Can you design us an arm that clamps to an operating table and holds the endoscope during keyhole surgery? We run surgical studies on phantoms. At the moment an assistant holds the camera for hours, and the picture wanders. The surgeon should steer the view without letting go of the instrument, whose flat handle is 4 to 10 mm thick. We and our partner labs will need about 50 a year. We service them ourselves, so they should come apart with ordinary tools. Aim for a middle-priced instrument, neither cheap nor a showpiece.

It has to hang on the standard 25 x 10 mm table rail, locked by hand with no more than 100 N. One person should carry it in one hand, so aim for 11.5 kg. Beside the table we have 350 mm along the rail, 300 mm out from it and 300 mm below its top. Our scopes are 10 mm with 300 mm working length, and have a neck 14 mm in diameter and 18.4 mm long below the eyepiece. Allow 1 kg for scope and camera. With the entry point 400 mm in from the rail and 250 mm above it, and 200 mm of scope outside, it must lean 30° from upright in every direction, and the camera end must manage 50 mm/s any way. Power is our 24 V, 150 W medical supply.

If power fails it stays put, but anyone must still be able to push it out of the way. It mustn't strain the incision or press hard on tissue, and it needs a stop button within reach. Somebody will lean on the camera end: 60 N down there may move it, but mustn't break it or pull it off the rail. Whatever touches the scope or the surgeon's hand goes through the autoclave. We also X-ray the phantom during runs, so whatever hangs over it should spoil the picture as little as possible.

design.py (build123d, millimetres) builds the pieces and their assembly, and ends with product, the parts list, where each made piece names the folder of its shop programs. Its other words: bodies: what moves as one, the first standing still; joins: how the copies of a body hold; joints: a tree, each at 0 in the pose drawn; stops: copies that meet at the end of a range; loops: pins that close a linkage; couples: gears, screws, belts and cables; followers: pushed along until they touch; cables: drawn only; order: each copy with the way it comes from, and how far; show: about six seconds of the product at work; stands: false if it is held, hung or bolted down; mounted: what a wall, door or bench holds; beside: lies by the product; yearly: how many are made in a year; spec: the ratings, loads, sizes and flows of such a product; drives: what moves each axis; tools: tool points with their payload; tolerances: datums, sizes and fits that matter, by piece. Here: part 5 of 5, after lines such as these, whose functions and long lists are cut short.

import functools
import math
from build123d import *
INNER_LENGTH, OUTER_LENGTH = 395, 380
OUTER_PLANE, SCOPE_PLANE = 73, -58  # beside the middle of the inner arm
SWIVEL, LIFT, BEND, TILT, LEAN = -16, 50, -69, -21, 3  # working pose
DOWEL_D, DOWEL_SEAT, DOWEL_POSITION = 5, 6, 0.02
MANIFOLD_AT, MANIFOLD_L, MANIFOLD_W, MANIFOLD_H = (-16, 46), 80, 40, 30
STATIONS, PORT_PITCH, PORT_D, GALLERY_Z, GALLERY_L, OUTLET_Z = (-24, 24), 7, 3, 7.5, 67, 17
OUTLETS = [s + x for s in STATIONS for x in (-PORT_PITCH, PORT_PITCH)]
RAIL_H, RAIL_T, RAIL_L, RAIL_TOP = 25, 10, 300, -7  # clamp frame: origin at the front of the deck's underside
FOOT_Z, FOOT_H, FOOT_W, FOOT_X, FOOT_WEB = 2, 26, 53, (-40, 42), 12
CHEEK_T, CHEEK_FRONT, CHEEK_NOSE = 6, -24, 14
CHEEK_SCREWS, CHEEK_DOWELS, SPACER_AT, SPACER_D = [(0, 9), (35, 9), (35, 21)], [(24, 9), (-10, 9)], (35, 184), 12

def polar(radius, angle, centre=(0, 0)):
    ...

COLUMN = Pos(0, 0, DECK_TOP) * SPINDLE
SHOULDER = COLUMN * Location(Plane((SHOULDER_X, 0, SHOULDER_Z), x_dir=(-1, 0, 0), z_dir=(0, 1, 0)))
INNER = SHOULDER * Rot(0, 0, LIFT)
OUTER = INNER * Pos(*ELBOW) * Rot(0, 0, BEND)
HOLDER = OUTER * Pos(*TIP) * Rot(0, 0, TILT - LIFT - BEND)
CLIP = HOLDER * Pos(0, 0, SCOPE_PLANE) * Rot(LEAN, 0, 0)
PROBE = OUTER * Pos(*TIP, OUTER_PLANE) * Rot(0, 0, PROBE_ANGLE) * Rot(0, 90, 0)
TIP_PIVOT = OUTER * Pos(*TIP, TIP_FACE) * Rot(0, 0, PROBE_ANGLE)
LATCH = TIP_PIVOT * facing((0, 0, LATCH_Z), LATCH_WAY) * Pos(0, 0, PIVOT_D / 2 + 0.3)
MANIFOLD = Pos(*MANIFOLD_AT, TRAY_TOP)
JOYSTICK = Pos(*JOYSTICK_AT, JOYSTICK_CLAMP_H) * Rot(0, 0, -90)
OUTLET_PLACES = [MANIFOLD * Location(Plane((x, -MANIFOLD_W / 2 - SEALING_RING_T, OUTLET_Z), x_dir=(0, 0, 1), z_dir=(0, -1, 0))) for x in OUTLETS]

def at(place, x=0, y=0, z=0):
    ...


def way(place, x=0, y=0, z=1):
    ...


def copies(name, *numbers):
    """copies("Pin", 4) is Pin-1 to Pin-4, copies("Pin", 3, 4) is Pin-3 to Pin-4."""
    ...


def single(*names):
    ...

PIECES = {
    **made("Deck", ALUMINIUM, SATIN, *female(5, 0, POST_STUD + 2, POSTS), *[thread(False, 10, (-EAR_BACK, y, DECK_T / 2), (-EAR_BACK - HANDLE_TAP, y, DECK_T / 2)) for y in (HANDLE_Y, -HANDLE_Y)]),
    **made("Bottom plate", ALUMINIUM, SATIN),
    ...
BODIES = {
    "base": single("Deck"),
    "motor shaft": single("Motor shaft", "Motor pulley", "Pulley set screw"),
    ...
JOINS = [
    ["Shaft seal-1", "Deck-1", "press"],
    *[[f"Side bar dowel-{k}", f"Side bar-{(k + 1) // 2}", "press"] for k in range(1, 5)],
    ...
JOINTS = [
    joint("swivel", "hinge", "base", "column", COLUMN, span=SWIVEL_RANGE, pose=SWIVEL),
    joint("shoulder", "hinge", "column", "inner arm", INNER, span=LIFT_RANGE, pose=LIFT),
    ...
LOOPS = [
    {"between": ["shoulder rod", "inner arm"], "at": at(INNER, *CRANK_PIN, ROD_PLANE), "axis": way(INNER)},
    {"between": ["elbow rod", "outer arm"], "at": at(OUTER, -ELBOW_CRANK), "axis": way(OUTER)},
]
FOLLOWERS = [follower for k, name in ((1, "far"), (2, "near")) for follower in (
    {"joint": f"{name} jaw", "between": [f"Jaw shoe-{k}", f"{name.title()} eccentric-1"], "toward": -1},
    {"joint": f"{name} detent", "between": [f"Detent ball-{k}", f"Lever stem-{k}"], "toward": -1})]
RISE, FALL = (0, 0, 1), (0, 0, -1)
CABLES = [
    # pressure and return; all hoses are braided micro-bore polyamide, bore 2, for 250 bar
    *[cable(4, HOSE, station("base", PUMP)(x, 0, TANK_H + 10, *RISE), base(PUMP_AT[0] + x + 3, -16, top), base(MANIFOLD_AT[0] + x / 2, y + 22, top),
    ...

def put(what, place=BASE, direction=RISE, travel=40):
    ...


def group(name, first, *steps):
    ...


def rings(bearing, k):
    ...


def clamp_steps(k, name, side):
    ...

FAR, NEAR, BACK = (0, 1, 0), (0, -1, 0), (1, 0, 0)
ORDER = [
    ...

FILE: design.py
    group("shoulder crank", "Shoulder crank-1", put("Shoulder hub-1", INNER, FALL), put(single("Shoulder crank pin", "Crank dowel"), INNER), put("@shoulder cylinder", INNER),
          put("Cord idler-1", INNER, FALL)),
    group("elbow crank", "Elbow crank-1", put("Elbow crank pin-1", INNER, FALL)),
    group("inner arm", "Far arm shell-1", put(single("Seam dowel", "Release connector"), INNER, FALL), put("Bearing ring-1", INNER), put(rings("Elbow", 1), INNER), put("@elbow shaft", INNER, travel=80),
          put("Elbow spacer-1", INNER, FALL, 70), {"put": ["Elbow key-1"], "path": [[6 * v for v in way(OUTER, *FAR)], [60 * v for v in way(OUTER, *FALL)]]}, put("@elbow crank", INNER, FALL, 70),
          put("Elbow anchor pin-1", INNER, FALL, 60), put("@elbow cylinder", INNER, FALL, 60), put(single("Rod washer", "Cord pulley"), INNER, FALL), put("Rod screw-1", INNER, FALL),
          put("Elbow drum-1", INNER, FALL, 50), put("Drum set screw-1", OUTER, FAR, 12),
          # the socket's lead goes down the shaft and is hooked out through shaft and drum; the sleeve is slid over it, and its contacts then go into the release connector
          put("Coupling socket-1", OUTER), put("Lead sleeve-1", OUTER, (1, 0, 0), 10),
          put("@shoulder crank", INNER, FALL, 70), put("Shoulder bush-1", INNER), put("Shoulder bush-2", INNER, FALL)),
    put("@inner arm", travel=300),
    put("Shoulder pin-1", COLUMN, FAR, 80),
    put("End cap-1", COLUMN, FAR),
    put("End screw-1", COLUMN, FAR),
    put("Shoulder anchor pin-1", COLUMN, FAR, 70),
    # hoses, cords and leads are drawn in now, with base, column and arm all open; the same near pieces come off again for service
    group("near half", "Near arm shell-1", put("Near bearing ring-1", INNER, FALL)),
    put("@near half", INNER, FALL, 60),
    put([*copies("Arm foot screw", 2), "Arm head screw-1"], INNER, FALL),
    *[put(what, INNER, FALL, 60) for what in ("Wave washer-1", rings("Elbow", 2), "End cap-3", "End screw-3", "Cap O-ring-1", "Elbow cap-1", "Cable clip-1", "Clip screw-1")],
    *[put(what, COLUMN, NEAR) for what in ("Cheek-2", copies("Cheek screw", 5, 8), "End cap-2", "End screw-2")],
    # column shells
    group("far column shell", "Far column shell-1", put(copies("Seam insert", 2), COLUMN, (-1, 0, 0)), put(single("Stop button", "Stop button head"), COLUMN, FAR), put("Button nut-1", COLUMN, NEAR),
          put("Set button-1", COLUMN, BACK), put("Button nut-2", COLUMN, (-1, 0, 0), 25)),
    put("@far column shell", COLUMN, FAR, 70),
    put("Near column shell-1", COLUMN, NEAR, 70),
    put(copies("Column screw", 4), COLUMN, FAR),
    put(copies("Column screw", 5, 8), COLUMN, NEAR),
    put(copies("Seam screw", 2), COLUMN, (-1, 0, 0)),
    # housing, once all is bled and tried; clamps and handles
    *[step for k in (1, 2) for step in (group(f"side bar {k}", f"Side bar-{k}", put(f"Side bar dowel-{2 * k - 1}", direction=FALL), put(f"Side bar dowel-{2 * k}")), put(f"@side bar {k}", direction=FALL, travel=280))],
    put(single("Front shell", "Rear shell"), direction=FALL, travel=280),
    put("Bottom plate-1", direction=FALL),
    put(copies("Bottom screw", 4), direction=FALL),
    *clamp_steps(1, "far", 1),
    *clamp_steps(2, "near", -1),
    put(copies("Bracket screw", 4), direction=FALL, travel=90),
    put(copies("Handle", 2), direction=BACK, travel=150),
    # outer arm and gimbal
    group("arm hub", "Arm hub-1", put("Coupling plug-1", OUTER, FALL)),
    group("tip pivot", "Tip pivot-1", put("Probe insert-1", TIP_PIVOT, BACK)),
    group("outer arm", "Outer arm-1", put("@arm hub", OUTER, FALL), put("@tip pivot", OUTER, FALL), put("Release button-1", OUTER, FALL), put("Outer arm cover-1", OUTER),
          put("Probe stem-1", PROBE), put("Probe ball-1", PROBE)),
    put("@outer arm", OUTER),
    group("clip", "Scope clip-1", put(copies("Grip cord", 2), CLIP, FAR), put("Clip pin-1", CLIP, BACK)),
    group("holder", "Holder-1", put("Pivot bush-1", HOLDER), put("Pivot bush-2", HOLDER, FALL), put("Pivot bush-3", HOLDER, BACK), put("Pivot bush-4", HOLDER, (-1, 0, 0)), put("@clip", HOLDER, (-1, 0, 0)),
          put("Clip knob-1", HOLDER, BACK), put("Holder pin-1", HOLDER), put("Holder knob-1", HOLDER, FALL, 20)),
    put("@holder", HOLDER, FALL),
    put(single("Tip latch", "Tip latch pin"), LATCH),
    # at the table
    put("Table rail-1", direction=FAR, travel=RAIL_L),  # the arm is hung on from the side with both levers up, not slid on from the end
    put(single("Laparoscope", "Camera head"), CLIP, (-1, 0, 0)),
    put("Clip keeper-1", CLIP, FALL),
    group("joystick", "Joystick body-1", put(["Thumb stick-1", *copies("Joystick key", 2)]), put("Joystick clamp-1", direction=FALL), put(copies("Joystick screw", 2), direction=FALL),
          put("Joystick thumb screw-1", JOYSTICK, NEAR)),
    put("@joystick"),
    put("Joystick plug-1", direction=BACK),
]

INSERTION, ENTRY_DEPTH = 200, 345  # from the clip to the trocar as drawn, and to the scope's tip
TROCAR = (CLIP * Pos(0, -INSERTION, 0)).position


def steer(azimuth, tilt, distance):
    """The joint values that put the clip at these spherical coordinates about the trocar, with the scope through it."""
    along = Vector(*polar(math.sin(math.radians(tilt)), azimuth), math.cos(math.radians(tilt)))
    clip = TROCAR + along * distance
    swivel = math.degrees(math.atan2(-clip.Y, -clip.X) - math.asin(-SCOPE_PLANE / math.hypot(clip.X, clip.Y)))
    local = (Rot(0, 0, swivel - SWIVEL) * SHOULDER).inverse()
    x, y, _ = (local * Pos(clip)).position
    u, v, w = way(local, *along)
    bend = -math.acos((x * x + y * y - INNER_LENGTH**2 - OUTER_LENGTH**2) / (2 * INNER_LENGTH * OUTER_LENGTH))
    lift = math.atan2(y, x) - math.atan2(OUTER_LENGTH * math.sin(bend), INNER_LENGTH + OUTER_LENGTH * math.cos(bend))
    holder = math.degrees(math.atan2(-u, v) - lift - bend) - (TILT - LIFT - BEND)
    values = {"swivel": swivel - SWIVEL, "shoulder": math.degrees(lift) - LIFT, "elbow": math.degrees(bend) - BEND, "holder": holder, "clip": math.degrees(math.asin(w)) - LEAN}
    return {name: round(value, 1) for name, value in values.items()}


AT_REST = dict.fromkeys(("swivel", "shoulder", "elbow", "holder", "clip"), 0)

# Two round dowels tie each cheek to the foot, so their holes are placed closely in both
DOWEL_HOLE = {"size": "H7", "position": DOWEL_POSITION}
TOLERANCES = {
    "Cheek": {"features": [{"at": [x, z, CHEEK_T / 2], **DOWEL_HOLE} for x, z in CHEEK_DOWELS]},
    "Column foot": {"features": [{"at": [x, side * (FOOT_W - DOWEL_SEAT) / 2, z], **DOWEL_HOLE} for x, z in CHEEK_DOWELS for side in (1, -1)]},
}

product = {
    "name": "Table-mounted endoscope holding arm",
    "yearly": 50,
    "pieces": PIECES,
    "bodies": BODIES,
    "joins": JOINS,
    "joints": JOINTS,
    "stops": [{"joint": f"{name} lever", "at": angle, "between": [f"Lever stem-{k}", f"Lever stop-{2 * k - 1 + end}"]} for k, name in ((1, "far"), (2, "near")) for end, angle in enumerate((0, 180))],
    "loops": LOOPS,
    "followers": FOLLOWERS,
    "couples": [{"follows": "motor", "drive": "swivel", "between": ["Motor pulley-1", "Spindle pulley-1"], "belt": "Belt-1"}],
    "drives": [
        {"joint": "swivel", "by": single("Swivel motor", "Motor shaft"), "rated": 4.4, "peak": 4.9, "speed": 15, "brake": True},  # the clutch slips at the peak
        # each cylinder's brake is the lock valve on its own port, which shuts without power
        {"joint": "shoulder", "by": single("Shoulder cylinder", "Shoulder rod"), "rated": 25, "peak": 34, "speed": 15, "brake": True},  # lifting, at 40 bar and the worst lever
        {"joint": "elbow", "by": single("Elbow cylinder", "Elbow rod"), "rated": 10, "peak": 12.5, "speed": 15, "brake": True},
    ],
    "tools": [{"on": "Scope clip-1", "at": at(CLIP), "payload_kg": 1}],
    "cables": CABLES,
    "tolerances": TOLERANCES,
    "order": ORDER,
    "show": [
        *[{"move": steer(azimuth, 35, 220), "seconds": 0.5} for azimuth in range(165, -196, -45)],
        {"move": steer(165, 20, 110), "seconds": 0.8},
        {"move": steer(165, 10, ENTRY_DEPTH + 10), "seconds": 1},
        {"move": {"swivel": -60, "shoulder": 35, "elbow": -60, "holder": 45, "clip": -LEAN}, "seconds": 1.2},
        {"move": AT_REST, "seconds": 1.4},
    ],
    "stands": False,
    "mounted": ["Table rail-1"],
    "beside": [*single("Joystick body", "Joystick clamp", "Joystick thumb screw", "Thumb stick"), *copies("Joystick key", 2), *copies("Joystick screw", 2)],
    "spec": {
        "grams": 11500,
        "volts": 24,
        "watts": 150,
        "loads": [*[{"joint": f"{name} lever", "newtons": 100} for name in ("far", "near")], *[{"on": handle, "newtons": 120, "way": RISE} for handle in copies("Handle", 2)],  # carried by one handle
                  {"on": "Holder-1", "newtons": 60, "way": FALL}, {"in": "Manifold-1", "bar": 50}],  # a hand on the tip, until the reliefs give way
        "flows": [*[{"of": "oil", "bar": 40, "in": at(MANIFOLD, 0, y, MANIFOLD_H + 8), "out": at(MANIFOLD, x, y, MANIFOLD_H + 4), "bore": 2} for x, y in zip(STATIONS, (-PORT_PITCH, PORT_PITCH))],
                  *[{"of": "oil", "bar": 40, "in": at(MANIFOLD, x, 0, MANIFOLD_H + 4), "out": at(place, 9, 0, 5), "bore": 2} for x, place in zip(OUTLETS, OUTLET_PLACES)]],
    },
}
